Maintenance and erection crews lift machines, pipework and steel where there is no crane or power supply. They need a portable hand chain hoist that one person can work from the floor. It hangs by its own top hook from a beam clamp, trolley or ring, and lifts from a second hook below. Crews carry it to the job in pairs, use it a few times a week, mostly below full load, and leave it out in rain and dust for days.

The load must stay where it is whenever the operator lets go, at any height, even if oil has reached the brake. A slack sling must not slip off either hook. The chain must not run out of the hoist. The hoist often hangs in a narrow gap between pipe runs and under low beams, so its depth and the closest distance between its hooks matter. It is to meet the usual rules for hand-powered hoists (EN 13157).

| Need | Target or limit |
|---|---|
| Rated load | 5,000 kg |
| Proof load | 7,500 kg, no lasting set |
| Lift | at least 5 m |
| Closest distance between hook seats | at most 800 mm |
| Hand pull at rated load | at most 450 N |
| Hand chain pulled per metre of lift | at most 180 m |
| Load chain's breaking load | at least 4 times its working pull |
| Chain let go, brake oily | load stays put |
| Depth of body, front to back | at most 230 mm |
| Mass with chains | at most 85 kg |
| Rings and bars the hooks must take | 25 mm thick |
| Volume | 3,000 a year |

---

## What 5 t asks of one pair of arms

The load is 5,000 × 9.81 = 49 kN. At an assumed 80% efficiency, 450 N of pull needs at least 49,050 / (450 × 0.8) = 136 m of hand chain per metre of lift. The brief allows 180 m, so the ratio must lie between the two.

The load cases are the rated load, the 1.5 times proof load, and the chain run out to its end, which puts one fall's pull on the slack-end anchor.

## Falls, fixed end, gears and brake

| Choice | Taken | Alternative, and why it loses |
|---|---|---|
| Falls | Two, chain 10 x 30, 24.5 kN each | One fall needs 13 x 39 chain: sheave torque 2,440 N m against 940 |
| | | Four falls of 7 x 21: three idlers instead of one, and 20 m of slack at 5 m of lift, a loop 10 m deep that lies on the floor |
| Fixed end of the chain | On the top hook's holder | On the body: its suspension pin would carry 49 kN instead of 24.5 |
| Gear paths | Two opposed wheels | One path at the same tooth load needs faces of 24 and 70 mm instead of 12 and 35: body 247 mm deep, limit 230 |
| Holding | Spur gears with a load brake | A self-locking worm is under 50% efficient: over 49,050 / (180 × 0.5) = 545 N of pull |

Grade T chain breaks at about 800 MPa. Two 10 mm wires give 157 mm², so 126 kN, or 5.1 times the pull. An 8 mm chain gives only 3.3.

## A body built around one axis

Two 6 mm plates stand 52 mm apart with the load sheave between them. The drive shaft passes through the sheave, with the brake and hand wheel at one end and the gears at the other. The body measures 200 mm from stay end to rivet head.

The body hangs on an 18 mm pin. The holder's eye spreads the pull over 44 mm and the plates carry it at 29 mm from the middle, so the bending moment is 12.3 kN × (29 − 11) mm = 221 N m, or 385 MPa. With the fixed end on the body it would be 770 MPa. The price is that the empty body hangs about 18° askew; it swings nearly upright under load.

The 12 mm fixed-end bolt takes the same pull: 12.3 kN × (12.9 − 2.5) mm = 128 N m, or 750 MPa. It must be thicker, with a wider end link.

## 152 metres to one

The sheave has four pockets and draws 240 mm of chain a turn, which raises the hook 120 mm. The hand wheel has ten pockets and takes 500 mm a turn. Gears of 7/56 and 7/32 teeth give 8 × 4.57 = 36.6, so the hand chain travels 36.6 × 500 / 120 = 152 times as far as the hook. The pull is 49,050 / 152 = 322 N without friction, about 400 N with it.

Two paths share the load only if both are in time. Each wheel has eight teeth to each tooth of its spline, and the pinions stand 179.3° apart, a whole number of mesh steps. Any spline position is therefore right. The wheels overlap the sheave's end, so the circlip that holds the load gear is sunk into the gear.

## A brake that the load closes

The hand wheel runs on a two-start Tr18x8 thread on the shaft. Turned to lift, it screws inward and clamps two friction discs and a ratchet against a hub. Two pawls let the ratchet turn only in the lifting direction. When the chain is let go, the load turns the shaft back and tightens the thread.

This works if friction × mean disc radius exceeds thread radius × tan(lead + friction angle). Oily, at 0.15, that is 0.15 × 31.6 = 4.7 mm against 8 × tan 18° = 2.6 mm: a margin of 1.8. With the discs at 0.10 and the thread still at 0.15 it is only 1.2, so oily friction has to be measured.

To lower, the operator backs the wheel off. After 30°, or 0.67 mm, a dog on the wheel meets the arm of a check washer. The wheel's hub is then still 1.8 mm from the washer, so it cannot jam there with the brake open. The washer's hexagon is skewed 15° to its arm; turning it over gives steps of 30° for setting.

## Keeping the chain in its path

Two guide rollers hold the links in the pockets, and a stripper in the sheave's groove peels them out. The slack end is pinned to a swinging anchor meant for a whole fall's pull. Its 12 mm pin would then bend at about 840 MPa, near its yield, so the fork must hold it closer to the link. The anchor is a safeguard, not a working stop.

Both hooks are the same forging, with a 63 mm seat, a sprung latch and a headed shank that swivels in its housing. The 26 mm neck carries 49,050 / 531 = 92 MPa. The bowl bends and is stressed higher; its stress at proof load is still to be worked out. There is no thrust bearing, so a hook is turned before it takes the load.

## Pieces and processes at 3,000 a year

| Pieces | Material | Process, and what it asks |
|---|---|---|
| Side plates | S355, zinc | Laser; bearing seats bored in one set-up |
| Hooks, holder halves, block shells | 42CrMo4 | Drop forging; draft and rounded edges, then machining and tempering |
| Load and idler sheaves | 20MnCr5 | Forged with pockets, turned, case-hardened, running faces ground |
| Drive shaft, pinions, gears | 20MnCr5 | Turned, hobbed, case-hardened; room for the hob to run out |
| Hand wheel | Ductile iron | Sand cast with a ring core for groove and pockets |
| Gear, brake and wheel covers | DC01, 2.5, 1 and 1.5 mm | Deep drawn, then pierced; generous radii |
| Anchor | 42CrMo4 | Investment cast, drilled |
| Ratchet, pawls, check washer | C45 | Laser, hardened; working faces finished |
| Stripper | S355 | Laser |
| Stays, rollers, chain guides, hub, pawl pins | C45 | Turned |
| Suspension and anchor pins | 42CrMo4 | Turned, tempered |
| Idler axle; bearing races | 20MnCr5; 100Cr6 | Turned, hardened, ground |
| Gear bushes | Bronze CuAl10 | Turned |
| Friction discs | Phenolic laminate | Parted from tube, faced flat |
| Latches | DC01 | Stamped |
| Stay sleeves; latch spacers | S355; S235 | Cut from tube |
| Pawl springs; latch springs | Spring steel; stainless 301 | Wound from wire |
| Nameplate | Aluminium 5052 | Laser |

Chains, roller cages, the needle bearing, the wrapped bush, the fixed-end bolt and washer, screws, nuts, rivets, circlips and split pins are bought.

## Order of assembly

1. Press races, bushes, stays and pawl pins into their plates, and the shaft's two bearings into the sheave. Stake the cover bushes and rivet the nameplate over them.
2. Fit the latches to the hooks. Close the holder round the top hook, and the block shells round the idler and bottom hook.
3. Stand the rollers, anchor, sheave and stripper in the wheel plate and add the gear plate.
4. Fit load gear, circlip, drive shaft, pinions and wheels. Grease them and close the gear cover.
5. Set in the pawl springs and screw on the hub; add discs, ratchet, pawls and brake cover, then hand wheel, check washer and castle nut. Lay in the hand chain and close the wheel cover.
6. Pin the holder between the plates, reeve the load chain without twist, bolt one end to the holder and pin the other to the anchor. Proof test.

## Check against the brief

| Target | Verdict |
|---|---|
| Rated load 5,000 kg | Not met yet: gear flanks above the static limit; their life is also still to be tested |
| Proof load 7,500 kg | Not met yet: gear flanks at 3,140 × √1.5 = 3,850 MPa. Fixed-end bolt at 750 × 1.5 = 1,125 MPa, above grade 12.9's yield of 1,080. Suspension pin to be tested, 385 × 1.5 = 580 MPa. Hook bowl's stress still to be worked out |
| Lift 5 m | Met: 6 m. Of 13 m of chain, 12 m feeds the lift and 1 m stays in the shortest falls, wraps and ends |
| Hook seats 800 mm | To be checked on the larger side plates; as drawn 185 above the holder's middle + about 300 to the idler + 211 below = about 0.7 m |
| Pull 450 N | To be tested; about 400 N at 80% efficiency |
| Hand chain 180 m per metre | Met: 152 m |
| Chain factor 4 | Met: 5.1 |
| Load held, brake oily | To be tested; calculated margin 1.8, or 1.2 with slicker discs |
| Depth 230 mm | To be checked with the larger gears; 200 mm as drawn |
| Mass 85 kg | To be weighed with the larger gears, plates and cover; estimate about 60 kg as drawn, of which 34 kg is chain |
| Rings and bars 25 mm | Met: mouth about 35 mm with the latch pushed in |
| 3,000 a year | The processes above suit it; capacity to be confirmed by the makers |
| Rain and dust for days | Not met yet: the covers do not seal |
| Sling stays on, chain stays in | To be tested: sprung latches, anchor for 24.5 kN with its fork changed |
| EN 13157 | To be assessed on the finished hoist |

Weak spots, of which I accept only the last:
- **Gear flanks.** The small pinions keep the body shallow, but their flank pressure is estimated at up to 3,140 MPa, above the usual static limit. Only an endurance test can settle their life, and the cover has no room for larger gears. The brake holds the load through these teeth, so before release the gears must grow in diameter rather than width, and the side plates and cover with them, until the flanks stay within the static limit at proof load, and the new gears must pass that test. The model still has the small gears, with the side plates and cover at their present size.
- **Covers.** They shield by overlap and do not seal. Gears rely on grease, and the friction faces should stay dry. Days outdoors can foul both, so this stays open: the joints need seals, the brake a drained shield, and the hoist a weather test before release.
- **Disc wear.** It changes the back-off, so the check washer has to be reset at service.

design.py (build123d, millimetres) builds the pieces and their assembly, and ends with product, the parts list, where each made piece names the folder of its shop programs. Part 1 of 2:

FILE: design.py
"""Hand chain hoist: 5 t on two falls, two-stage spur gear, screw-and-disc load brake."""
import cmath
import math
from functools import cache
from itertools import pairwise

from build123d import *


# The body's pieces have z along the drive shaft, toward the gears, and z = 0 in the load chain's plane.
BODY_TILT, HOLDER_TILT, BLOCK_TILT, TOP_SWIVEL, BOTTOM_SWIVEL = 18, 12, 2.5, 10, -20
RATED = 49050  # newtons
PRESS, RACE_PRESS, CUP_PRESS = 0.05, 0.07, 0.02  # interference of pins and bushes, of the races (s6) and of the needle bearing's cup (N6)

# Chains: wire, pitch, outside width, pockets of the wheel
LOAD_CHAIN = (10, 30, 33, 4)  # EN 818-7, 10 x 30
HAND_CHAIN = (5, 25, 17, 10)
LOOP_DROP = 1050  # 13 m of load chain and 11.5 m of hand chain, their hanging loops drawn short
LIFT, HEADROOM = 6000, 200

# Frame
INSIDE, PLATE_T = 26, 6
OUTSIDE = INSIDE + PLATE_T
SHIELD = [(0, 125, 205), (-104, 76, 16), (-99.5, -53, 120), (0, -130, 16), (99.5, -53, 120), (104, 76, 16)]
STAYS = [(-87.5, 66), (87.5, 66), (0, -110)]
STAY_D, STAY_THREAD, STAY_HOLE = 16, 12, 13  # nuts tightened to 30 N m, on bare metal
PIN_AT, PIN_D = (31, 70), 18
KEEPERS = (2 - INSIDE, INSIDE - 2)  # split pins through the suspension pin
ROLLERS = [(57, 27), (-57, 27)]
ROLLER_D, ROLLER_WAIST, TRUNNION = 33, 11, 10
STRIPPER_T, STRIPPER_AT, STRIPPER_TENON = 6, 56, 12
ANCHOR_AT, ANCHOR_L, ANCHOR_PIN, ANCHOR_W, ANCHOR_SWING = (-68, -54), 58, 12, 48, 3
ANCHOR_TRUNNION = 12  # bears a fall's load if the chain runs out

# Sheaves
SHEAVE_D, SHEAVE_W, GROOVE_D, GROOVE_W, GROOVE_FLARE = 90, 43, 41, 12.5, 1.5
LOAD_POCKET, HAND_POCKET = (45, 33.5, 52, 6, 4), (35.5, 19, 25, 5, 2)  # floor length and width, flare of ends and sides, corner
JOURNAL, RACE_BORE, RACE_D, CAGE_W = 45, 50, 60, 13  # roller cage K45x50x13
RACE_LIP, RACE_END, SHEAVE_END = 35.3, 36.5, 37
SPLINE_D, FLUTES, FLUTE_W, FLUTE_FLOOR, SPLINE_END = 40, 4, 10, 16, 71.5
SHAFT_BEARING, SHAFT_BUSH = (20, 26, 16), (20, 23, 15)  # HK2016 and an ISO 3547 wrapped bush
IDLER_BEARING = (25, 31, 21)  # roller cage K25x31x21

# Gears: module, teeth, profile shift, tip diameter
CENTRES, PRESSURE_ANGLE, BACKLASH = 47, 25, 0.08
DRIVE_PINION, GEAR_WHEEL = (1.5, 7, 0.55, 14.3), (1.5, 56, -0.71, 84.9)
LOAD_PINION, LOAD_GEAR = (2.5, 7, 0.4, 23.4), (2.5, 32, -1.04, 79)
FIRST_STAGE, SECOND_STAGE = GEAR_WHEEL[1] / DRIVE_PINION[1], LOAD_GEAR[1] / LOAD_PINION[1]
# A wheel has eight teeth to each of its pinion's, and the pinions stand a whole number of mesh steps apart: both paths are in time however they go in
MESH_STEPS = LOAD_GEAR[1] * GEAR_WHEEL[1] // LOAD_PINION[1] - DRIVE_PINION[1]
PINION_ANGLES = [90 + side * 180 * (MESH_STEPS // 2) / MESH_STEPS for side in (1, -1)]
CLIP_Z, GEAR_END, WHEEL_Z, WHEEL_W = 67, 72, 72.5, 12
PINION_SEAT, PINION_JOURNAL, WHEEL_BORE = 20, 12.95, 15
BUSH_BORE, BUSH_D, BUSH_FLANGE = 13, 19, 24
COVER_SEAT, COVER_FLANGE, STAKE = 32, 38, 0.6
SHAFT_D, COLLAR_D, COLLAR_Z = SHAFT_BEARING[0], 25, 50

# Brake and hand wheel
THREAD_D, THREAD_PITCH, THREAD_STARTS, THREAD_TIP = 18, 4, 2, 1.4  # ISO 2904 Tr18x8(P4)
LEAD = THREAD_PITCH * THREAD_STARTS
DISC_D, DISC_T, BOSS_D, HUB_T, RATCHET_T = 80, 2, 46, 5, 5
DISC_BORE, HUB_Z = BOSS_D + 0.5, -SHEAVE_END - 0.5
RATCHET_Z = HUB_Z - HUB_T - DISC_T
BRAKE_FACE = RATCHET_Z - RATCHET_T - DISC_T
RATCHET_D, RATCHET_ROOT, RATCHET_TEETH = 100, 90, 24
PAWL_R, PAWL_ANGLES, PAWL_REACH, PAWL_SEAT, PAWL_PIVOT = 62, (120, 300), 30, 12, 10
PAWL_T, PAWL_HOLE = RATCHET_T - 0.5, PAWL_PIVOT + 0.2
HAND_Z, HAND_D, HAND_W, HAND_BOSS, HAND_HUB_END = -71, 175, 29, 34, -80
HAND_GUIDES, GUIDE_D, GUIDE_JOURNAL, GUIDE_DEPTH = [(88, 39), (-88, 39)], 12, 8, 4.5
BACK_OFF = 30  # degrees, until the hand wheel's dog meets the check washer's arm
WASHER_Z, WASHER_T, WASHER_D = HAND_HUB_END - 2.5, 5, 26  # the hub never reaches it
ARM_L, ARM_W, ARM_SKEW, SHAFT_HEX = 35, 14, 15, 12
DOG_AT, DOG_W, DOG_END, DOG_DRAFT = 30, 13, WASHER_Z - 4, 2
NUT_THREAD, NUT_Z = 10, WASHER_Z - WASHER_T
SHAFT_END, SHAFT_PIN_Z = NUT_Z - 11, NUT_Z - 6.5
SHAFT_PIN_HOLE, SPLIT_PIN_HOLE = 2.5, 3.2  # ISO 1234

# Covers
GEAR_COVER_T, DOME_TOP, DOME_R, DOME_FOOT, DOME_BULGE, DOME_REACH, RECESS = 2.5, 92.5, 46, 48, 63, 72, 2
DOME_ENDS, NAMEPLATE_Z = 46.5, DOME_TOP - RECESS
NAMEPLATE_W, NAMEPLATE_T = 63, 0.8
RIVETS, RIVET_D = [(x, y) for x in (-DOME_ENDS, DOME_ENDS) for y in (-27.5, 27.5)], 2.5
BRAKE_COVER_T, BRAKE_COVER_Z, BRAKE_COVER_D = 1, -53.8, 162
WHEEL_COVER_T, WHEEL_COVER_Z, WHEEL_COVER_BOSS = 1.5, -90, 13
SKIRT_Z = -OUTSIDE - BRAKE_COVER_T - 0.5
SKIRT_CUT = [(36, 0, 0), (36, -68, 5), (-15, -81, 40), (-140, -81, 0), (-140, 0, 0)]  # y, z, radius

# Hooks: origin in the middle of the bowl, shank along +y
HOOK_SEAT, HOOK_WEB_AT, HOOK_WEB_D, HOOK_WEB_T = 63, (-10, -3), 143, 18
HOOK_RIB = [  # x, y, direction across, half width, half thickness
    (0, 84, 180, 13, 13), (-1, 72, 172, 13.5, 14), (-7, 58, 150, 13, 15), (-19.5, 42.5, 140, 11.5, 16.5),
    (-34, 24, 148, 10.5, 17.5), (-41.5, 0, 180, 10, 17.5), (-29.5, -29.5, 225, 10, 17.5), (0, -41.5, 270, 10, 17.5),
    (28.5, -28.5, 315, 9, 16), (39, -5, 348, 8, 14), (44, 11, 335, 8, 12.3), (53, 25, 323, 8.5, 10.9), (64, 37, 320, 7, 7)]
COLLAR_Y, NECK_Y, HEAD_Y, HOOK_TOP = 82, 90, 105, 116
HOOK_COLLAR, NECK_D, HEAD_D = 31, 26, 38  # neck and head
LATCH_AT, LATCH_ANGLE, LATCH_OPEN, LATCH_SCREW, LUG_T = (18, 65), -60, 79, 4, 8
LATCH_T, LATCH_W, LATCH_L, LATCH_BACK, LATCH_EAR = 1.5, 27, 54, 9.5, 6.5
LATCH_WEB, LATCH_HOLE, NOTCH_R = (3, 47), LATCH_SCREW + 0.3, 3
LATCH_RIB = (23, 24, 7, 2)  # embossed: middle, length, width, height
LEDGE_W, LEDGE_T = 7, 28  # on the hook's tip, under the latch's fork
SPACER_D, SPACER_WALL, LUG_HOLE = 6, 0.8, 6.3
DRAFT, END_DRAFT = 7, 4

# Top holder: origin midway between suspension pin and dead-end bolt
EARS, EAR_D, EAR_T, HOLDER_TOP = 43, 42, 22, 62
HOLDER_SCREWS, LUG_Z = [(-34.5, 38), (34.5, 38)], 11
DEAD_END, DEAD_END_Z, DEAD_END_SINK = 12, 20, 24  # ISO 7379 shoulder screw
SCREW_HOLE, PIN_HOLE, DEAD_END_HOLE = 8.5, PIN_D + 0.5, DEAD_END + 0.2
LINK_ROOM, LINK_SLOT, STEP_Y, STEP_Z = 37, 11.5, 13.5, 14  # room for the chain's first and second link

# Bottom block: origin on the idler's axis
BLOCK_AT = (81, -412)
DRUM_D, DRUM_Z, AXLE_BOSS, AXLE_END, AXLE_D = 105, 34, 52, 36.5, 23
BLOCK_SCREWS, BLOCK_FOOT, SWIVEL_BOSS = [(-36.5, -70), (36.5, -70), (0, 63)], -88, 52
SPANNER_ROOM = 20  # scallop in the drum, at the top nut
ROOM_Z, AXLE_HOLE = 22.5, AXLE_D + 0.1

# Spring wire: diameter, then feeds (mm), turns (degrees) and bends (degrees, radius, pitch)
PAWL_SPRING = (1.2, [("feed", 52), ("bend", 2105.5, 7.2, 1.7), ("feed", 20), ("turn", 90), ("bend", 90, 1.8, 0), ("feed", 4)])
LATCH_SPRING = (0.9, [("feed", 24), ("bend", 1923, 3.9, 1.05), ("feed", 11), ("turn", 90), ("bend", 90, 1.4, 0), ("feed", 7),
                      ("bend", 90, 1.4, 0), ("feed", 11), ("turn", -90), ("bend", 1923, 3.9, -1.05), ("feed", 24)])

RED, YELLOW, GOLD, BLACK, BRIGHT, ZINC = "#c01420 paint", "#f2b71c paint", "#c9bb80 zinc steel", "blackened steel", "bright steel", "zinc steel"
PLATE, SHEET, C45, ALLOY = "structural steel S355", "steel DC01", "steel C45", "alloy steel 42CrMo4"
CASE, BEARING, BRONZE = "case-hardening steel 20MnCr5", "bearing steel 100Cr6", "bronze CuAl10"
MADE = {  # material, finish
    "Gear plate": (PLATE, GOLD), "Wheel plate": (PLATE, GOLD), "Stay": (C45, GOLD), "Stay sleeve": (PLATE, ZINC),
    "Suspension pin": (ALLOY, BLACK), "Guide roller": (C45, BLACK), "Stripper": (PLATE, GOLD), "Bearing race": (BEARING, BRIGHT),
    "Load sheave": (CASE, BLACK), "Load gear": (CASE, BRIGHT), "Pinion shaft": (CASE, BRIGHT), "Gear wheel": (CASE, BRIGHT),
    "Plate bush": (BRONZE, "bronze"), "Cover bush": (BRONZE, "bronze"), "Gear cover": (SHEET, RED),
    "Nameplate": ("aluminium 5052-H32", YELLOW), "Drive shaft": (CASE, BRIGHT), "Brake hub": (C45, BLACK),
    "Friction disc": ("phenolic laminate", "dark brown plastic"),
    "Check washer": (C45, BLACK), "Ratchet": (C45, BLACK), "Pawl pin": (C45, BLACK), "Pawl": (C45, BLACK),
    "Pawl spring": ("spring steel", BRIGHT), "Brake cover": (SHEET, GOLD), "Hand wheel": ("ductile iron", "black paint"),
    "Wheel cover": (SHEET, RED), "Hand chain guide": (C45, BLACK), "Anchor": (ALLOY, GOLD), "Anchor pin": (ALLOY, BLACK),
    "Front holder": (ALLOY, RED), "Rear holder": (ALLOY, RED), "Block shell": (ALLOY, RED), "Idler axle": (CASE, BLACK),
    "Idler sheave": (CASE, BLACK), "Hook": (ALLOY, RED), "Latch": (SHEET, YELLOW), "Latch spring": ("stainless spring steel 301", BRIGHT),
    "Latch spacer": ("mild steel S235", ZINC)}


def polar(radius, angle):
    return Vector(radius, 0).rotate(Axis.Z, angle)


def rounded(corners):
    """A face with corners (x, y, radius)."""
    clockwise = sum(a[0] * b[1] - a[1] * b[0] for a, b in pairwise(corners + corners[:1])) < 0
    with BuildSketch() as face:
        Polygon(*[corner[:2] for corner in corners[::-1 if clockwise else 1]], align=None)
        for radius in sorted({corner[2] for corner in corners} - {0}):
            fillet([v for v in face.vertices() if any(r == radius and math.hypot(v.X - x, v.Y - y) < 1e-4 for x, y, r in corners)], radius)
    return face.sketch


def both_sides(corners):
    return corners + [(-x, y, radius) for x, y, radius in reversed(corners) if x]


def stepped(start, *steps):
    """The outline (r, z) of a shaft from its steps (diameter, end), with chamfered ends."""
    outline = []
    for diameter, end in steps:
        outline += [(diameter / 2, start), (diameter / 2, end)]
        start = end
    (r0, z0), *middle, (r1, z1) = outline
    return [(r0 - 0.6, z0), (r0, z0 + 0.6), *middle, (r1, z1 - 0.6), (r1 - 0.6, z1)]


def turned(outline, bore=0):
    """A round piece about z from its outline (r, z)."""
    with BuildPart() as piece:
        with BuildSketch(Plane.XZ):
            Polygon((bore / 2, outline[0][1]), *outline, (bore / 2, outline[-1][1]), align=None)
        revolve()
    return piece.part


def bored(outline, bore):
    """A round piece from the outlines (r, z) of its outside and its bore."""
    with BuildPart() as piece:
        add(turned(outline))
        add(turned(bore), mode=Mode.SUBTRACT)
    return piece.part


def lead_in(diameter, mouth, inward):
    return [(diameter / 2 + 0.4, mouth), (diameter / 2, mouth + inward)]


def cross_drilled(blank, *heights):
    """With holes along x for split pins."""
    with BuildPart() as pin:
        add(blank)
        with Locations(*[Plane.YZ * Pos(0, z) for z in heights]):
            Hole(SPLIT_PIN_HOLE / 2)
    return pin.part


def rod(diameter, z0, z1):
    return turned([(diameter / 2, z0), (diameter / 2, z1)])


def ring(bore, diameter, z0, z1):
    return turned([(diameter / 2, z0), (diameter / 2, z1)], bore)


def drafted(corners, height, edge):
    """A forged pad on z = 0 with draft and a rounded edge."""
    with BuildPart() as pad:
        with BuildSketch():
            add(rounded(corners))
        extrude(amount=height, taper=DRAFT)
        fillet(pad.edges().group_by(Axis.Z)[-1], edge)
    return pad.part


# ---------------------------------------------------------------- frame

PLATE_HOLES = [(STAY_HOLE, STAYS), (PIN_D + 0.1, [PIN_AT]), (TRUNNION + 0.4, ROLLERS), (ANCHOR_TRUNNION + 0.6, [ANCHOR_AT]), (RACE_D, [(0, 0)])]
BUSH_SEATS = (BUSH_D, [tuple(polar(CENTRES, angle))[:2] for angle in PINION_ANGLES])
GUIDE_HOLES = (GUIDE_JOURNAL + 0.4, HAND_GUIDES)
PAWL_SEATS = (PAWL_SEAT, [tuple(polar(PAWL_R, angle))[:2] for angle in PAWL_ANGLES])


def side_plate(*seats):
    with BuildPart() as plate:
        with BuildSketch():
            add(rounded(SHIELD))
            for diameter, places in [*PLATE_HOLES, *seats]:
                with Locations(*places):
                    Circle(diameter / 2, mode=Mode.SUBTRACT)
            with Locations((0, -STRIPPER_AT)):
                Rectangle(STRIPPER_T + 0.4, STRIPPER_TENON + 0.4, mode=Mode.SUBTRACT)
        extrude(amount=PLATE_T)
    return plate.part


def make_gear_plate():
    return side_plate(BUSH_SEATS)


def make_wheel_plate():
    with BuildPart() as plate:
        add(side_plate(PAWL_SEATS))
        with Locations(*HAND_GUIDES):
            Hole(GUIDE_HOLES[0] / 2, GUIDE_DEPTH)
    return plate.part


# A stay is knurled and pressed into the wheel plate; its plain spigot locates the gear plate and the gear cover
SPIGOT_END = OUTSIDE + GEAR_COVER_T - 0.3
STAY = stepped(WHEEL_COVER_Z - 17, (STAY_THREAD, 0.2 - OUTSIDE), (STAY_HOLE + PRESS, -INSIDE), (STAY_D, INSIDE), (STAY_HOLE - 0.05, SPIGOT_END),
               (9.6, SPIGOT_END + 3), (STAY_THREAD, OUTSIDE + GEAR_COVER_T + 17))
SUSPENSION_PIN = stepped(-OUTSIDE + 0.5, (PIN_D, OUTSIDE + GEAR_COVER_T + 0.5))
GUIDE_ROLLER = stepped(-OUTSIDE + 0.5, (TRUNNION, -INSIDE + 0.4), (ROLLER_D, -6.5), (ROLLER_WAIST, 6.5), (ROLLER_D, INSIDE - 0.4), (TRUNNION, OUTSIDE - 0.5))
HAND_GUIDE = stepped(WHEEL_COVER_Z - 1.5, (GUIDE_JOURNAL, WHEEL_COVER_Z + WHEEL_COVER_T + 0.4), (GUIDE_D, SKIRT_Z), (GUIDE_JOURNAL, GUIDE_DEPTH - OUTSIDE - 0.6))
RACE = stepped(SHEAVE_W / 2 + 0.3, (RACE_D + 6, INSIDE), (RACE_D + RACE_PRESS, RACE_END))
RACE_GROUND = RACE_BORE + RACE_PRESS  # the bore closes as the race is pressed in
RACEWAY = [*lead_in(RACE_GROUND, RACE[0][1], 1), (RACE_GROUND / 2, RACE_LIP), (JOURNAL / 2 + 0.25, RACE_LIP), (JOURNAL / 2 + 0.25, RACE_END)]
SLEEVE_L, SLEEVE_D, SLEEVE_WALL = -OUTSIDE - BRAKE_COVER_T - WHEEL_COVER_Z - WHEEL_COVER_T, 18, 2.5


def make_stay():
    return turned(STAY)


def make_stay_sleeve():
    return ring(SLEEVE_D - 2 * SLEEVE_WALL, SLEEVE_D, 0, SLEEVE_L)


def make_suspension_pin():
    """It draws out through the gear cover, and so frees the top hook."""
    return cross_drilled(turned(SUSPENSION_PIN), *KEEPERS)


def make_guide_roller():
    return turned(GUIDE_ROLLER)


def make_hand_guide():
    return turned(HAND_GUIDE)


def make_bearing_race():
    """The lip keeps the cage in, and its grease from the brake."""
    return bored(RACE, RACEWAY)


def make_stripper():
    """x lies along the shaft; the tongue reaches up into the sheave's groove."""
    shoulder, tenon, end = INSIDE - 0.2, STRIPPER_TENON / 2, OUTSIDE - 0.5
    top, tip = STRIPPER_AT - SHEAVE_D / 2 - 2, STRIPPER_AT - GROOVE_D / 2 - 1.5
    outline = [(4.5, tip, 4), (4.5, top, 2), (shoulder, top, 0), (shoulder, tenon, 0), (end, tenon, 1), (end, -tenon, 1), (shoulder, -tenon, 0), (shoulder, -9, 0)]
    with BuildPart() as stripper:
        extrude(rounded(both_sides(outline)), STRIPPER_T, dir=(0, 0, 1))
    return stripper.part


ANCHOR_SPLIT_PIN_Z = -16


def anchor_casting():
    with BuildPart() as anchor:
        with BuildSketch():
            with Locations((0, -ANCHOR_L / 2)):
                SlotCenterToCenter(ANCHOR_L, 20, rotation=90)
        extrude(amount=19, both=True)
        fillet(anchor.edges().filter_by(Plane.XY), 3)
        Cylinder(9, 2 * INSIDE - 1)
        Cylinder(ANCHOR_TRUNNION / 2, 2 * OUTSIDE - 1)
        with Locations((0, -ANCHOR_L)):
            Cylinder(12, ANCHOR_W)
        with BuildSketch(Plane.YZ):
            with Locations((-ANCHOR_L, 0)):
                SlotOverall(66, GROOVE_W)
        extrude(amount=15, both=True, mode=Mode.SUBTRACT)
    return anchor.part


def make_anchor():
    with BuildPart() as anchor:
        add(anchor_casting())
        with Locations((0, -ANCHOR_L)):
            Hole(ANCHOR_PIN / 2 + 0.1)
        with Locations(Plane.YZ * Pos(-ANCHOR_L, ANCHOR_SPLIT_PIN_Z)):
            Hole(SPLIT_PIN_HOLE / 2)
    return anchor.part


ANCHOR_PIN_OUTLINE = stepped(-ANCHOR_W / 2 + 2, (ANCHOR_PIN, ANCHOR_W / 2 - 2))


def make_anchor_pin():
    return cross_drilled(turned(ANCHOR_PIN_OUTLINE), ANCHOR_SPLIT_PIN_Z)


# ---------------------------------------------------------------- sheaves and gears

def seat_radius(chain):
    """From a pocket wheel's axis to the middle of a link that lies flat."""
    wire, pitch, _, pockets = chain
    half = math.pi / pockets
    return ((pitch + wire) * math.cos(half) + pitch - wire) / 2 / math.sin(half)


def pitch_radius(chain):
    return math.hypot(seat_radius(chain), (chain[0] + chain[1]) / 2)


def pockets(chain, size):
    """Their ends flare, so that a flat link swings in and out past the teeth."""
    (wire, _, _, count), (length, width, end_flare, side_flare, corner) = chain, size
    with BuildPart() as pocket:
        for height in (0, 2.5 * wire):
            with BuildSketch(Plane.YZ.offset(seat_radius(chain) - wire / 2 - 0.03 + height)):
                SlotOverall(length + 2 * height * math.tan(math.radians(end_flare)), width + 2 * height * math.tan(math.radians(side_flare)))
        loft(ruled=True)
        fillet(pocket.edges().group_by(Axis.X)[0], corner)
    return [Rot(0, 0, 360 * k / count) * pocket.part for k in range(count)]


RIM_HALF = [(GROOVE_D / 2, GROOVE_W / 2), (SHEAVE_D / 2 - 2 * GROOVE_FLARE, GROOVE_W / 2), (SHEAVE_D / 2, GROOVE_W / 2 + GROOVE_FLARE),
            (SHEAVE_D / 2, SHEAVE_W / 2 - 1), (SHEAVE_D / 2 - 1, SHEAVE_W / 2)]
SHEAVE_RIM = [(r, -z) for r, z in reversed(RIM_HALF)] + RIM_HALF
CLIP_GROOVE, CLIP_SLOT = 37.5, 1.85  # DIN 471, 40 x 1.75
BRAKE_JOURNAL = [(JOURNAL / 2 - 0.5, -SHEAVE_END), (JOURNAL / 2, -SHEAVE_END + 0.8), (JOURNAL / 2, -SHEAVE_W / 2)]
GEAR_JOURNAL = [(JOURNAL / 2, SHEAVE_W / 2), (JOURNAL / 2, SHEAVE_END - 0.8), (JOURNAL / 2 - 0.5, SHEAVE_END), (SPLINE_D / 2, SHEAVE_END),
                (SPLINE_D / 2, SPLINE_END - 0.6), (SPLINE_D / 2 - 0.6, SPLINE_END)]
SHAFT_ROOM, NEEDLE_SEAT = 21, SHAFT_BEARING[1] - CUP_PRESS
NEEDLE_SEAT_END, BUSH_SEAT_END = -SHEAVE_END + SHAFT_BEARING[2] + 1, COLLAR_Z - SHAFT_BUSH[2] - 1
BRAKE_BORE = [*lead_in(NEEDLE_SEAT, -SHEAVE_END, 1), (NEEDLE_SEAT / 2, NEEDLE_SEAT_END), (SHAFT_ROOM / 2, NEEDLE_SEAT_END)]
GEAR_BORE = [(SHAFT_ROOM / 2, BUSH_SEAT_END), (SHAFT_BUSH[1] / 2, BUSH_SEAT_END), *lead_in(SHAFT_BUSH[1], COLLAR_Z, -1)[::-1],
             (COLLAR_D / 2 + 0.4, COLLAR_Z), (COLLAR_D / 2 + 0.4, SPLINE_END)]
FLUTE_START = SHEAVE_END + 0.5 + FLUTE_W / 2


def make_load_sheave():
    with BuildPart() as flute:
        with BuildSketch(Plane.YZ.offset(FLUTE_FLOOR)):
            with Locations((0, SPLINE_END)):
                SlotCenterToCenter(2 * (SPLINE_END - FLUTE_START), FLUTE_W, rotation=90)
        extrude(amount=10)
    with BuildPart() as sheave:
        add(bored(BRAKE_JOURNAL + SHEAVE_RIM + GEAR_JOURNAL, BRAKE_BORE + GEAR_BORE))
        add(ring(CLIP_GROOVE, JOURNAL, CLIP_Z, CLIP_Z + CLIP_SLOT), mode=Mode.SUBTRACT)
        add(pockets(LOAD_CHAIN, LOAD_POCKET), mode=Mode.SUBTRACT)
        with PolarLocations(0, FLUTES):
            add(flute.part, mode=Mode.SUBTRACT)
    return sheave.part


IDLER_BORE = lead_in(IDLER_BEARING[1], -SHEAVE_W / 2, 1) + lead_in(IDLER_BEARING[1], SHEAVE_W / 2, -1)[::-1]


def make_idler_sheave():
    with BuildPart() as idler:
        add(bored(SHEAVE_RIM, IDLER_BORE))
        add(pockets(LOAD_CHAIN, LOAD_POCKET), mode=Mode.SUBTRACT)
    return idler.part


def root_radius(gear):
    module, count, shift, _ = gear
    return module * (count / 2 - 1.25 + shift)


def tooth_gap(gear, backlash=BACKLASH):
    """A gap on +x as the hob cuts it: a rounded root and involute flanks."""
    module, count, shift, tip = gear
    slope, pitch, root = math.radians(PRESSURE_ANGLE), module * count / 2, root_radius(gear)
    corner, reach = module * (math.pi / 4 - 1.25 * math.tan(slope)) + backlash / 2, (pitch - root) / math.tan(slope)
    flank = [Vector(root, reach * k / 3).rotate(Axis.Z, math.degrees((corner - reach * k / 3) / pitch)) for k in range(4)]
    narrow = (math.pi / 2 - 2 * shift * math.tan(slope) + backlash / module) / count - math.tan(slope) + slope
    radii = [flank[-1].length + (tip / 2 + 0.1 - flank[-1].length) * k / 6 for k in range(1, 7)]
    rolls = [math.acos(pitch * math.cos(slope) / r) for r in radii]
    flank += [polar(r, math.degrees(narrow + math.tan(roll) - roll)) for r, roll in zip(radii, rolls)]
    with BuildSketch() as gap:
        with BuildLine():
            Spline(flank)
            Polyline(flank[-1], (tip / 2 + 1, flank[-1].Y), (tip / 2 + 1, 0))
            mirror(about=Plane.XZ)
            ThreePointArc(flank[0], (root, 0), (flank[0].X, -flank[0].Y))
        make_face()
    return gap.sketch


def toothed(gear, backlash=BACKLASH):
    """The face of a spur gear, with a tooth on +x."""
    _, count, _, tip = gear
    with BuildSketch() as face:
        Circle(tip / 2)
        gap = tooth_gap(gear, backlash)
        with PolarLocations(0, count, 180 / count):
            add(gap, mode=Mode.SUBTRACT)
    return face.sketch


def sheave_spline():
    with BuildSketch() as hole:
        Circle(SPLINE_D / 2 + 0.1)
        with PolarLocations(FLUTE_FLOOR + 0.15, FLUTES):
            Rectangle(10, FLUTE_W - 0.2, align=(Align.MIN, Align.CENTER), mode=Mode.SUBTRACT)
        fillet(hole.vertices(), 0.3)
    return hole.sketch


LOAD_GEAR_RELIEF = (SPLINE_D + 0.4, FLUTE_START)  # clears the flutes' round ends
CLIP_ROOM = 54


def make_load_gear():
    with BuildPart() as gear:
        with BuildSketch(Plane.XY.offset(SHEAVE_END)):
            add(toothed(LOAD_GEAR))
            add(sheave_spline(), mode=Mode.SUBTRACT)
        extrude(amount=GEAR_END - SHEAVE_END)
        add(rod(LOAD_GEAR_RELIEF[0], SHEAVE_END, LOAD_GEAR_RELIEF[1]), mode=Mode.SUBTRACT)
        add(rod(CLIP_ROOM, CLIP_Z, GEAR_END), mode=Mode.SUBTRACT)
    return gear.part


BUSH_START = SHEAVE_W / 2 + 1
WHEEL_HUB, WHEEL_RECESS = WHEEL_W - 2.5, BUSH_FLANGE + 2  # the cover's bush reaches into the wheel
PINION_SHAFT = stepped(BUSH_START, (PINION_JOURNAL, RACE_END + 0.2), (LOAD_PINION[3], WHEEL_Z), (PINION_SEAT, WHEEL_Z + WHEEL_HUB), (PINION_JOURNAL, NAMEPLATE_Z - 0.6))


def make_pinion_shaft():
    """The teeth, turned down at one end, are the spline for the gear wheel."""
    with BuildPart() as pinion:
        with BuildSketch():
            add(toothed(LOAD_PINION))
        extrude(amount=DOME_TOP)
        add(turned(PINION_SHAFT), mode=Mode.INTERSECT)
    return pinion.part


def pinion_spline():
    with BuildSketch() as hole:
        add(toothed((*LOAD_PINION[:3], PINION_SEAT + 0.3), backlash=0))
        Circle(WHEEL_BORE / 2)
    return hole.sketch


def make_gear_wheel():
    with BuildPart() as wheel:
        with BuildSketch():
            add(toothed(GEAR_WHEEL))
            add(pinion_spline(), mode=Mode.SUBTRACT)
        extrude(amount=WHEEL_W)
        add(rod(WHEEL_RECESS, WHEEL_HUB, WHEEL_W), mode=Mode.SUBTRACT)
    return wheel.part


PLATE_BUSH = stepped(BUSH_START, (BUSH_D + PRESS, OUTSIDE), (BUSH_FLANGE, RACE_END))
COVER_BUSH = stepped(WHEEL_Z + WHEEL_HUB + 0.4, (BUSH_FLANGE, WHEEL_Z + WHEEL_W + 1), (COVER_FLANGE, NAMEPLATE_Z - GEAR_COVER_T), (COVER_SEAT + PRESS, NAMEPLATE_Z))[:-2]
STAKED_RIM = [((COVER_SEAT + PRESS) / 2, NAMEPLATE_Z - STAKE), (COVER_SEAT / 2 + STAKE, NAMEPLATE_Z)]


def make_plate_bush():
    return turned(PLATE_BUSH, BUSH_BORE)


def make_cover_bush():
    """Pressed in up to its flange, and spun over into the cover's countersink."""
    return turned(COVER_BUSH + STAKED_RIM, BUSH_BORE)


# ---------------------------------------------------------------- drive shaft and brake

SCREW_ROOT, NUT_BORE, NUT_ROOT = THREAD_D - THREAD_PITCH - 0.5, THREAD_D - THREAD_PITCH, THREAD_D + 0.5
THREAD_RELIEF, HEX_END, HEX_CORNERS = HUB_Z - 7, NUT_Z + 0.5, SCREW_ROOT - 0.1
NUT_RELIEF = [(NUT_THREAD / 2, HEX_END - 2), (4, HEX_END - 2), (4, HEX_END)]
PINION_Z, PINION_END, HOB_D, RUN_OUT = WHEEL_Z - 0.5, WHEEL_Z + WHEEL_W + 0.5, 33, 11
DRIVE_SHAFT = [(NUT_THREAD / 2 - 1, SHAFT_END), (NUT_THREAD / 2, SHAFT_END + 1), *NUT_RELIEF, (HEX_CORNERS / 2, HEX_END),
               (HEX_CORNERS / 2, WASHER_Z), (SCREW_ROOT / 2 - 0.25, WASHER_Z), (SCREW_ROOT / 2 - 0.25, HUB_Z), (SHAFT_D / 2 - 0.4, HUB_Z),
               (SHAFT_D / 2, HUB_Z + 1.5), (SHAFT_D / 2, COLLAR_Z), (COLLAR_D / 2, COLLAR_Z), (COLLAR_D / 2, COLLAR_Z + 3),
               (DRIVE_PINION[3] / 2, PINION_Z - RUN_OUT), (DRIVE_PINION[3] / 2, PINION_END)]


def thread_grooves(floor, mouth, phase, z0, z1):
    """The grooves of the brake thread from z0 to z1; one crosses +x at z = phase."""
    narrow = THREAD_TIP / 2
    wide = narrow + abs(mouth - floor) / 2 * math.tan(math.radians(15))
    with BuildPart() as groove:
        with BuildLine() as helix:
            Helix(LEAD, LEAD, floor / 2)
        with BuildSketch(Plane.XZ):
            Polygon((floor / 2, -narrow), (mouth / 2, -wide), (mouth / 2, wide), (floor / 2, narrow), align=None)
        sweep(path=helix.line, is_frenet=True)
    turns = range(math.floor((z0 - phase - LEAD - wide) / THREAD_PITCH) + 1, math.ceil((z1 - phase + wide) / THREAD_PITCH))
    return [Pos(0, 0, phase + k * THREAD_PITCH) * groove.part for k in turns]


def make_drive_shaft():
    with BuildPart() as screw:
        add(rod(THREAD_D, WASHER_Z, THREAD_RELIEF))
        for groove in thread_grooves(SCREW_ROOT, THREAD_D + 0.4, 0, WASHER_Z, THREAD_RELIEF):
            add(groove, mode=Mode.SUBTRACT)
    with BuildPart() as gap:  # the teeth run out into the full shaft
        face = Pos(0, 0, PINION_Z) * tooth_gap(DRIVE_PINION).face()
        extrude(face, PINION_END - PINION_Z, dir=(0, 0, 1))
        revolve(face, Axis((root_radius(DRIVE_PINION) + HOB_D / 2, 0, PINION_Z), (0, -1, 0)), 36)
    with BuildPart() as shaft:
        add(turned(DRIVE_SHAFT))
        with BuildSketch(Plane.XY.offset(HEX_END)):
            Circle(THREAD_D / 2)
            RegularPolygon(SHAFT_HEX / 2, 6, major_radius=False, rotation=ARM_SKEW, mode=Mode.SUBTRACT)
        extrude(amount=WASHER_Z - HEX_END, mode=Mode.SUBTRACT)
        with PolarLocations(0, DRIVE_PINION[1], 180 / DRIVE_PINION[1]):
            add(gap.part, mode=Mode.SUBTRACT)
        add(screw.part)
        with Locations(Plane.YZ.shift_origin((0, 0, SHAFT_PIN_Z))):
            Hole(SHAFT_PIN_HOLE / 2)
    return shaft.part


def washer_hole():
    """Skewed to the arm, so that with the washer either way up the back-off is set in steps of 30 degrees."""
    return RegularPolygon(SHAFT_HEX / 2 + 0.05, 6, major_radius=False, rotation=ARM_SKEW, mode=Mode.PRIVATE)


def washer_outline():
    with BuildSketch() as outline:
        Circle(WASHER_D / 2)
        Rectangle(ARM_L, ARM_W, align=(Align.MIN, Align.CENTER))
        fillet(outline.vertices(), 3)
    return outline.sketch


def make_check_washer():
    """Its arm stops the hand wheel by the flank of the dog, so the wheel can't screw itself fast with the brake open."""
    with BuildPart() as washer:
        with BuildSketch():
            add(washer_outline())
            add(washer_hole(), mode=Mode.SUBTRACT)
        extrude(amount=WASHER_T)
    return washer.part


NUT_PHASE = THREAD_PITCH / 2
HUB_END = THREAD_RELIEF - THREAD_D
BRAKE_HUB = stepped(HUB_END, (BOSS_D, HUB_Z - HUB_T), (DISC_D, HUB_Z))
SPANNER_HOLES, SPANNER_PIN, DRILL_POINT = [(16, 0), (-16, 0)], 6, 1.8


def make_brake_hub():
    with BuildPart() as hub:
        add(turned(BRAKE_HUB, NUT_BORE))
        with Locations(Pos(0, 0, HUB_END)), Locations(*SPANNER_HOLES):
            Hole(SPANNER_PIN / 2, SPANNER_PIN)
            with Locations((0, 0, SPANNER_PIN + DRILL_POINT / 2)):
                Cone(SPANNER_PIN / 2, 0, DRILL_POINT, mode=Mode.SUBTRACT)
        for groove in thread_grooves(NUT_ROOT, NUT_BORE - 0.4, NUT_PHASE, BRAKE_HUB[0][1], HUB_Z):
            add(groove, mode=Mode.SUBTRACT)
    return hub.part


def make_friction_disc():
    return ring(DISC_BORE, DISC_D, 0, DISC_T)


def make_ratchet():
    """The teeth are undercut, so the load draws the pawls home."""
    step = 360 / RATCHET_TEETH
    tooth = [(RATCHET_ROOT / 2, 0, 0.5), (RATCHET_D / 2, -0.8, 0.3), (RATCHET_D / 2, 1.2, 0)]
    with BuildPart() as ratchet:
        with BuildSketch():
            add(rounded([(*tuple(polar(r, angle + k * step))[:2], corner) for k in range(RATCHET_TEETH) for r, angle, corner in tooth]))
            Circle(BOSS_D / 2 + 0.2, mode=Mode.SUBTRACT)
        extrude(amount=RATCHET_T)
    return ratchet.part


def make_pawl():
    """The ratchet's axis lies at x = -PAWL_R."""
    tip, heel = [polar(r, PAWL_REACH + lean) - Vector(PAWL_R, 0) for r, lean in ((RATCHET_ROOT / 2, -0.15), (55, -1.65))]
    with BuildPart() as pawl:
        with BuildSketch():
            add(rounded([(tip.X, tip.Y, 0.8), (-11, 15, 10), (-10, -16.5, 8.9), (18, -4.5, 8.9), (heel.X, heel.Y, 1)]))
            Circle(PAWL_HOLE / 2, mode=Mode.SUBTRACT)
        extrude(amount=PAWL_T)
    return pawl.part


PAWL_Z = RATCHET_Z - RATCHET_T + 0.25
PAWL_CLIP_Z = PAWL_Z - 1.2
PAWL_PIN = stepped(PAWL_CLIP_Z - 1.8, (PAWL_PIVOT, PAWL_CLIP_Z - 0.1), (9.6, PAWL_CLIP_Z + 1), (PAWL_PIVOT, RATCHET_Z - 0.1),
                   (PAWL_SEAT - 0.8, -OUTSIDE), (PAWL_SEAT + PRESS, -INSIDE), (16, -INSIDE + 2.5))


def make_pawl_pin():
    return turned(PAWL_PIN)


def wound(diameter, moves):
    """A torsion spring with its coil, drawn as a ring, about z; the wire starts along +x and first bends toward +y."""
    at, heading, toward, legs, coils = Vector(-moves[0][1], -moves[1][2]), Vector(1, 0), Vector(0, 1), [[]], []
    for move, size, *bend in moves:
        if move == "turn":
            toward = toward.rotate(Axis((0, 0, 0), heading), size)
        elif move == "feed":
            legs[-1].append(Edge.make_line(at, at := at + heading * size))
        else:
            (radius, pitch), axis = bend, Axis((0, 0, 0), heading.cross(toward))
            end = at + (toward - toward.rotate(axis, size)) * radius + axis.direction * pitch * size / 360
            if pitch:
                coils.append(ring(2 * radius - 1.1 * diameter, 2 * radius + 1.1 * diameter, at.Z - 0.55 * diameter, end.Z + 0.55 * diameter))
                legs.append([])
            else:
                legs[-1].append(Edge.make_tangent_arc(at, heading, end))
            at, heading, toward = end, heading.rotate(axis, size), toward.rotate(axis, size)
    with BuildPart() as spring:
        add(coils)
        for leg in legs:
            with BuildSketch(Plane(leg[0] @ 0, z_dir=leg[0] % 0)):
                Circle(diameter / 2)
            sweep(path=Wire(leg))
    return spring.part


def make_pawl_spring():
    return wound(*PAWL_SPRING)


def make_latch_spring():
    return wound(*LATCH_SPRING)


HAND_RECESS = (BOSS_D + 2, HUB_END - 2)  # leaves room for the discs to wear
HAND_GROOVE = [(69.5, -3.5, 2), (81, -4.25, 0), (HAND_D / 2, -10, 0), (HAND_D / 2 + 15, -10, 0)]


def hand_wheel_blank():
    """Hub, web, rim and dog; z = 0 in the hand chain's plane."""
    face, back, rim, side = BRAKE_FACE - HAND_Z, HAND_HUB_END - HAND_Z, HAND_D / 2, HAND_W / 2
    with BuildPart() as wheel:
        with BuildSketch(Plane.XZ):
            add(rounded([(0, back, 0), (HAND_BOSS / 2, back, 0), (HAND_BOSS / 2 + 2, -3, 3), (63, -3, 4), (71, -side, 3), (rim - 0.5, -side, 1.5), (rim, 0, 0), (rim - 0.5, side, 1.5),
                         (71, side, 3), (63, 3, 4), (DISC_D / 2 + 1, 3, 4), (DISC_D / 2, face, 0), (0, face, 0)]))
        revolve()
        web = HAND_Z - 3
        lean = (web - WASHER_Z - LEAD * BACK_OFF / 360) * math.tan(math.radians(DOG_DRAFT))
        with BuildSketch(Plane.XY.offset(-3).rotated((0, 0, BACK_OFF))):
            with Locations((DOG_AT, (ARM_W + DOG_W) / 2 - lean)):
                RectangleRounded(DOG_W, DOG_W, 2.5)
        extrude(amount=DOG_END - web, taper=DOG_DRAFT)
        fillet(wheel.edges(Select.LAST).group_by(Axis.Z)[-1], 2)
    return wheel.part


def hand_wheel_core():
    with BuildPart() as core:
        with BuildSketch(Plane.XZ):
            add(rounded(HAND_GROOVE + [(r, -z, corner) for r, z, corner in reversed(HAND_GROOVE)]))
        revolve()
        add(pockets(HAND_CHAIN, HAND_POCKET))
    return core.part


def make_hand_wheel():
    with BuildPart() as wheel:
        add(Pos(0, 0, HAND_Z) * hand_wheel_blank())
        add(Pos(0, 0, HAND_Z) * hand_wheel_core(), mode=Mode.SUBTRACT)
        add(rod(HAND_RECESS[0], HAND_RECESS[1], BRAKE_FACE), mode=Mode.SUBTRACT)
        Hole(NUT_BORE / 2)
        for groove in thread_grooves(NUT_ROOT, NUT_BORE - 0.4, NUT_PHASE, HAND_HUB_END, HAND_RECESS[1]):
            add(groove, mode=Mode.SUBTRACT)
    return wheel.part


# ---------------------------------------------------------------- covers

def dome_section(end, middle):
    """Round ends over the gear wheels, and a bulge over the load gear."""
    half = [(Vector(x * DOME_ENDS / 4, 0), 90) for x in range(3, -4, -1)] + [(Vector(-DOME_ENDS, 0), angle) for angle in range(90, 271, 15)]
    bulge = lambda x: (middle - end) * math.cos(min(abs(x) / DOME_REACH, 1) * math.pi / 2) ** 2
    points = [at + polar(end + bulge((at + polar(DOME_R, angle)).X), angle) for at, angle in half]
    with BuildSketch() as face:
        with BuildLine():
            add(Edge.make_spline(points + [-point for point in points], periodic=True, parameters=range(2 * len(points) + 1)))
        make_face()
    return face.sketch


def gear_cover_form(depth):
    """All that lies under the cover's outside (depth 0) or inside (depth GEAR_COVER_T)."""
    foot, top = OUTSIDE + GEAR_COVER_T - depth, DOME_TOP - depth
    with BuildPart() as form:
        with BuildSketch(Plane.XY.offset(foot)):
            add(dome_section(DOME_FOOT - depth, DOME_BULGE - 0.8 * depth))
        with BuildSketch(Plane.XY.offset(top)):
            add(dome_section(DOME_R - depth, DOME_R + 0.5 - 0.8 * depth))
        loft(ruled=True)
        fillet(form.edges().group_by(Axis.Z)[-1], 7.5 - depth)
        with Locations((0, 0, foot)):
            Box(300, 320, 20, align=(Align.CENTER, Align.CENTER, Align.MAX))
        fillet(form.faces().filter_by(Plane.XY).sort_by(Axis.Z)[1].inner_wires()[0].edges(), 3 + depth)
        with BuildSketch(Plane.XY.offset(top - RECESS)):
            SlotCenterToCenter(2 * DOME_ENDS, NAMEPLATE_W + 3 + 0.54 * depth)
        extrude(amount=RECESS, taper=-60, mode=Mode.SUBTRACT)
        floor, rim = form.faces().filter_by(Plane.XY).sort_by(Axis.Z)[-2:]
        fillet(floor.edges(), 2.5 + depth)
        fillet(form.faces().filter_by(Plane.XY).sort_by(Axis.Z)[-1].inner_wires()[0].edges(), 6 - depth)
    return form.part


COVER_HOLE = STAY_THREAD + 0.6
GEAR_COVER_HOLES = [(STAY_HOLE, STAYS), (COVER_SEAT, BUSH_SEATS[1]), (PIN_D + 1, [PIN_AT]), (RIVET_D + 0.1, RIVETS)]


def pressing(outer, inner, holes):
    """The sheet between two forms, trimmed to the plates' outline and pierced."""
    with BuildPart() as cover:
        with BuildSketch():
            add(rounded(SHIELD))
            for diameter, places in holes:
                with Locations(*places):
                    Circle(diameter / 2, mode=Mode.SUBTRACT)
        extrude(amount=120, both=True)
        add(outer, mode=Mode.INTERSECT)
        add(inner, mode=Mode.SUBTRACT)
    return cover.part


def make_gear_cover():
    with BuildPart() as cover:
        add(pressing(gear_cover_form(0), gear_cover_form(GEAR_COVER_T), GEAR_COVER_HOLES))
        with Locations(Pos(0, 0, NAMEPLATE_Z - STAKE / 2)), Locations(*BUSH_SEATS[1]):
            Cone(COVER_SEAT / 2 - STAKE, COVER_SEAT / 2 + 2 * STAKE, 3 * STAKE, mode=Mode.SUBTRACT)
    return cover.part


def make_nameplate():
    with BuildPart() as plate:
        with BuildSketch():
            SlotCenterToCenter(2 * DOME_ENDS, NAMEPLATE_W)
            with Locations(*RIVETS):
                Circle(RIVET_D / 2 + 0.1, mode=Mode.SUBTRACT)
        extrude(amount=NAMEPLATE_T)
    return plate.part


def brake_cover_form(depth):
    foot, top, r = -OUTSIDE - BRAKE_COVER_T + depth, BRAKE_COVER_Z + depth, BRAKE_COVER_D / 2 - depth
    with BuildPart() as form:
        with BuildSketch(Plane.XZ):
            add(rounded([(0, top, 0), (r, top, 5 - depth), (r, foot, 4 + depth), (160, foot, 0), (160, foot + 20, 0), (0, foot + 20, 0)]))
        revolve()
    return form.part


BRAKE_COVER_HOLES = [(COVER_HOLE, STAYS), (DISC_D + 4, [(0, 0)]), GUIDE_HOLES]


def make_brake_cover():
    return pressing(brake_cover_form(0), brake_cover_form(BRAKE_COVER_T), BRAKE_COVER_HOLES)


def wheel_cover_form(depth):
    back = WHEEL_COVER_Z + depth
    with BuildPart() as form:
        with BuildSketch(Plane.XY.offset(back)):
            add(rounded(SHIELD))
            offset(amount=-2 - depth)
        extrude(amount=70)
        fillet(form.edges().group_by(Axis.Z)[0], 5 - depth)
        with BuildSketch(Plane.XZ):  # a boss over the castle nut
            r, top = 55 - 0.25 * depth, back - WHEEL_COVER_BOSS
            add(rounded([(0, top, 0), (r - 25, top, 15 - depth), (r, back, 12 + depth), (r + 9, back, 0), (r + 9, back + 1, 0), (0, back + 1, 0)]))
        revolve()
    return form.part


WHEEL_COVER_HOLES = [(COVER_HOLE, STAYS), GUIDE_HOLES]


def make_wheel_cover():
    with BuildPart() as cover:
        add(wheel_cover_form(0))
        add(wheel_cover_form(WHEEL_COVER_T), mode=Mode.SUBTRACT)
        split(bisect_by=Plane.XY.offset(SKIRT_Z), keep=Keep.BOTTOM)
        with BuildSketch(Plane.YZ):  # open below, for the hand chain
            add(rounded(SKIRT_CUT))
        extrude(amount=120, both=True, mode=Mode.SUBTRACT)
        for diameter, places in WHEEL_COVER_HOLES:
            with Locations(*places):
                Hole(diameter / 2)
    return cover.part


# ---------------------------------------------------------------- hooks

HOOK_SHANK = [(NECK_D / 2, COLLAR_Y - 1), (HOOK_COLLAR / 2, COLLAR_Y + 1), (HOOK_COLLAR / 2, NECK_Y - 1), (NECK_D / 2, NECK_Y),
              (NECK_D / 2, HEAD_Y - 1), (NECK_D / 2 + 1, HEAD_Y), (HEAD_D / 2, HEAD_Y), (HEAD_D / 2, HOOK_TOP - 1), (HEAD_D / 2 - 1, HOOK_TOP)]


def hook_body():
    with BuildPart() as web:
        with BuildSketch(Plane.XZ):
            r, t = HOOK_WEB_D / 2, HOOK_WEB_T / 2
            add(rounded([(0, -t, 0), (r - 1, -t, 6), (r, 0, 0), (r - 1, t, 6), (0, t, 0)]))
        revolve()
    with BuildPart() as hook:
        add(Pos(*HOOK_WEB_AT) * Rot(0, 0, 45) * web.part)
        with BuildSketch():
            Polygon(*[row[:2] for row in HOOK_RIB], (90, 90), align=None)
        extrude(amount=HOOK_WEB_T, both=True, mode=Mode.SUBTRACT)
        for x, y, angle, width, thickness in HOOK_RIB:
            with BuildSketch(Plane((x, y, 0), x_dir=(0, 0, 1), z_dir=polar(1, angle + 90))):
                Ellipse(thickness, width)
        loft()
        x, y, _, _, r = HOOK_RIB[-1]
        with Locations((x, y)):
            Sphere(r + 0.2)
        lug = Pos(*LATCH_AT) * Rot(0, 0, 25) * drafted([(6, 6, 5.5), (-20, 6, 2), (-20, -6, 2), (6, -6, 5.5)], LUG_T / 2, 1)
        near, far = LATCH_L + 1, LATCH_L + 1 + LEDGE_W
        ledge = Pos(*LATCH_AT) * Rot(0, 0, LATCH_ANGLE) * drafted([(near, -6, 3.2), (far, -6, 3.2), (far, 9, 3.2), (near, 9, 3.2)], LEDGE_T / 2, 1.4)
        for pad in (lug, ledge):
            add([pad, mirror(pad, Plane.XY, mode=Mode.PRIVATE)])
    return hook.part


def latch_notch():
    end = LATCH_WEB[1] + NOTCH_R + 0.2
    return Pos(*LATCH_AT) * Rot(0, 0, LATCH_ANGLE) * rounded([(35, -12, 0), (end, -12, 0), (end, LATCH_BACK, NOTCH_R), (35, LATCH_BACK, 0)])


def make_hook():
    with BuildPart() as hook:
        add(hook_body())
        add(turned(HOOK_SHANK), rotation=(-90, 0, 0))
        extrude(latch_notch(), 20, both=True, mode=Mode.SUBTRACT)
        with Locations(LATCH_AT):
            Hole(LUG_HOLE / 2)
    return hook.part


LATCH_CHEEK = [(-LATCH_EAR, LATCH_EAR, 6), (-LATCH_EAR, -LATCH_EAR, 6), (5, -LATCH_EAR, 6), (14, 1.5, 8), (LATCH_L, 1.5, 2), (LATCH_L, LATCH_EAR, 2)]


def make_latch():
    """A channel along x from its pivot; its back, at +y, rests in the notch of the hook's tip."""
    with BuildPart() as latch:
        with BuildSketch(Plane.YZ.offset(LATCH_WEB[0])):
            w = LATCH_W / 2
            add(rounded([(LATCH_EAR, -w, 0), (LATCH_BACK, -w, 2.99), (LATCH_BACK, w, 2.99), (LATCH_EAR, w, 0)]))
            w, back = w - LATCH_T, LATCH_BACK - LATCH_T
            add(rounded([(0, -w, 0), (back, -w, 1.49), (back, w, 1.49), (0, w, 0)]), mode=Mode.SUBTRACT)
        extrude(amount=LATCH_WEB[1] - LATCH_WEB[0])
        with BuildSketch(Plane.XY.offset(w), Plane.XY.offset(-LATCH_W / 2)):
            add(rounded(LATCH_CHEEK))
            Circle(LATCH_HOLE / 2, mode=Mode.SUBTRACT)
        extrude(amount=LATCH_T)
        at, length, width, height = LATCH_RIB
        for y, mode in ((LATCH_BACK, Mode.ADD), (LATCH_BACK - LATCH_T, Mode.SUBTRACT)):
            with BuildSketch(Plane((at, y, 0), x_dir=(1, 0, 0), z_dir=(0, 1, 0))):
                SlotOverall(length + 2 * height, width + 2 * height)
            extrude(amount=height, taper=45, mode=mode)
    return latch.part


def make_latch_spacer():
    """The latch's pivot and its spring's arbor; it takes the screw's clamping force."""
    return ring(SPACER_D - 2 * SPACER_WALL, SPACER_D, LATCH_T - LATCH_W / 2, LATCH_W / 2 - LATCH_T)

def half_round(diameter, y0, y1, edge=0):
    """Half a forged cylinder that lies along y, with draft on its ends."""
    r, lean = diameter / 2, (diameter / 2 + 1) * math.tan(math.radians(END_DRAFT))
    with BuildPart() as half:
        with BuildSketch(Plane.YZ):
            Polygon((y0, 0), (y1, 0), (y1 - lean, r + 1), (y0 + lean, r + 1), align=None)
        extrude(amount=r + 1, both=True)
        add(rod(diameter, y0 - 1, y1 + 1), rotation=(-90, 0, 0), mode=Mode.INTERSECT)
        if edge:
            fillet(half.edges().filter_by(GeomType.LINE, reverse=True), edge)
    return half.part


SEAT_NECK, SEAT_HEAD = NECK_D + 2.4, HEAD_D + 2
SEAT_LIP, SEAT_FLOOR = HEAD_Y - NECK_Y - 1, HOOK_TOP - NECK_Y


def swivel_seat():
    """The room for a hook's neck and head, which come in at y = 0."""
    return Rot(-90, 0, 0) * turned([(SEAT_NECK / 2, -2), (SEAT_NECK / 2, SEAT_LIP), (SEAT_HEAD / 2, SEAT_LIP), (SEAT_HEAD / 2, SEAT_FLOOR)])


def holder_forging():
    with BuildPart() as half:
        add(drafted(both_sides([(EARS + 19, 4, 3), (EARS, 53, 13)]), LUG_Z, 2))
        add(drafted(both_sides([(EARS + 16, 6, 4), (20, 32, 4)]), 17, 3))
        with BuildSketch():
            with Locations((EARS, 0)):
                Circle(EAR_D / 2 + 0.5)
            with Locations((-EARS, 0)):
                Circle(EAR_D / 2 - 1.5)  # clears the chain on the sheave
        extrude(amount=EAR_T, taper=DRAFT)
        fillet(half.edges().group_by(Axis.Z)[-1], 2.5)
        add(half_round(SWIVEL_BOSS, HOLDER_TOP - 35, HOLDER_TOP - 0.5, 3))
        with BuildSketch(Plane.XY.offset(30)):  # the arch clears a stay
            add(rounded(both_sides([(26, -30, 0), (26, 24, 20)])))
        extrude(amount=-30, taper=DRAFT, mode=Mode.SUBTRACT)
    return half.part


def holder_half():
    with BuildPart() as half:
        add(holder_forging())
        add(Pos(0, HOLDER_TOP) * Rot(0, 0, 180) * swivel_seat(), mode=Mode.SUBTRACT)
        with BuildSketch():
            with Locations((EARS, -LINK_ROOM / 2)):
                SlotCenterToCenter(LINK_ROOM, LINK_ROOM, rotation=90)
        extrude(amount=LINK_SLOT / 2, mode=Mode.SUBTRACT)
        with Locations((EARS, -STEP_Y)):
            Box(EAR_D + 2, 20, STEP_Z, align=(Align.CENTER, Align.MAX, Align.MIN), mode=Mode.SUBTRACT)
        with Locations(*HOLDER_SCREWS):
            Hole(SCREW_HOLE / 2)
        with Locations((-EARS, 0)):
            Hole(PIN_HOLE / 2)
        with Locations((EARS, 0, EAR_T)):
            CounterBoreHole(DEAD_END_HOLE / 2, DEAD_END_SINK / 2, EAR_T - DEAD_END_Z)
    return half.part


def make_front_holder():
    return holder_half()


def make_rear_holder():
    return mirror(holder_half(), Plane.XY)


def shell_room():
    """For the idler with its chain, and where the falls come in"""
    with BuildPart() as room:
        with BuildSketch(Plane.XZ):
            add(rounded([(0, 0, 0), (48.7, 0, 0), (46.5, ROOM_Z + 1, 2), (22, ROOM_Z + 1, 0), (20, ROOM_Z, 0), (0, ROOM_Z, 0)]))
        revolve()
        with BuildSketch(Plane.XZ):
            add(rounded([(40, 0, 0), (58, 0, 0), (57.2, 6.5, 2), (40, 7.5, 0)]))
        revolve(axis=Axis((0, 0, 0), (0, 0, -1)), revolution_arc=180)
        for side in (1, -1):
            add(drafted([(side * x, y, 4) for x, y in ((16, -1), (75, -1), (75, 70), (16, 70))], 19, 2))
    return room.part


def shell_forging():
    with BuildPart() as shell:
        with BuildSketch(Plane.XZ):
            r, boss = DRUM_D / 2, AXLE_BOSS / 2
            add(rounded([(0, 0, 0), (r + 3.5, 0, 0), (r, DRUM_Z, 4), (boss + 1, DRUM_Z, 1.5), (boss - 1, AXLE_END, 1.5), (0, AXLE_END, 0)]))
        revolve()
        add(drafted(both_sides([(64.5, -2, 4), (64.5, -22, 40), (45, -47, 22), (52, -83, 12)]), LUG_Z, 2))
        add(drafted(both_sides([(0, 90, 11), (22, 40, 3)]), LUG_Z, 2))
        add(half_round(SWIVEL_BOSS, BLOCK_FOOT + 0.5, BLOCK_FOOT + 45, 3))
        add(shell_room(), mode=Mode.SUBTRACT)
        with BuildSketch(Pos(*BLOCK_SCREWS[2], LUG_Z)):
            Circle(SPANNER_ROOM / 2)
        extrude(amount=DRUM_Z, taper=-DRAFT, mode=Mode.SUBTRACT)
    return shell.part


def make_block_shell():
    with BuildPart() as shell:
        add(shell_forging())
        add(Pos(0, BLOCK_FOOT) * swivel_seat(), mode=Mode.SUBTRACT)
        Hole(AXLE_HOLE / 2)
        with Locations(*BLOCK_SCREWS):
            Hole(SCREW_HOLE / 2)
    return shell.part


AXLE_HALF = [(IDLER_BEARING[0] / 2, ROOM_Z - 1.6), (IDLER_BEARING[0] / 2 - 0.25, ROOM_Z - 0.6), (AXLE_D / 2, ROOM_Z - 0.6), (AXLE_D / 2, AXLE_END - 0.6), (AXLE_D / 2 - 0.6, AXLE_END)]
IDLER_AXLE = [(r, -z) for r, z in reversed(AXLE_HALF)] + AXLE_HALF


def make_idler_axle():
    return turned(IDLER_AXLE)
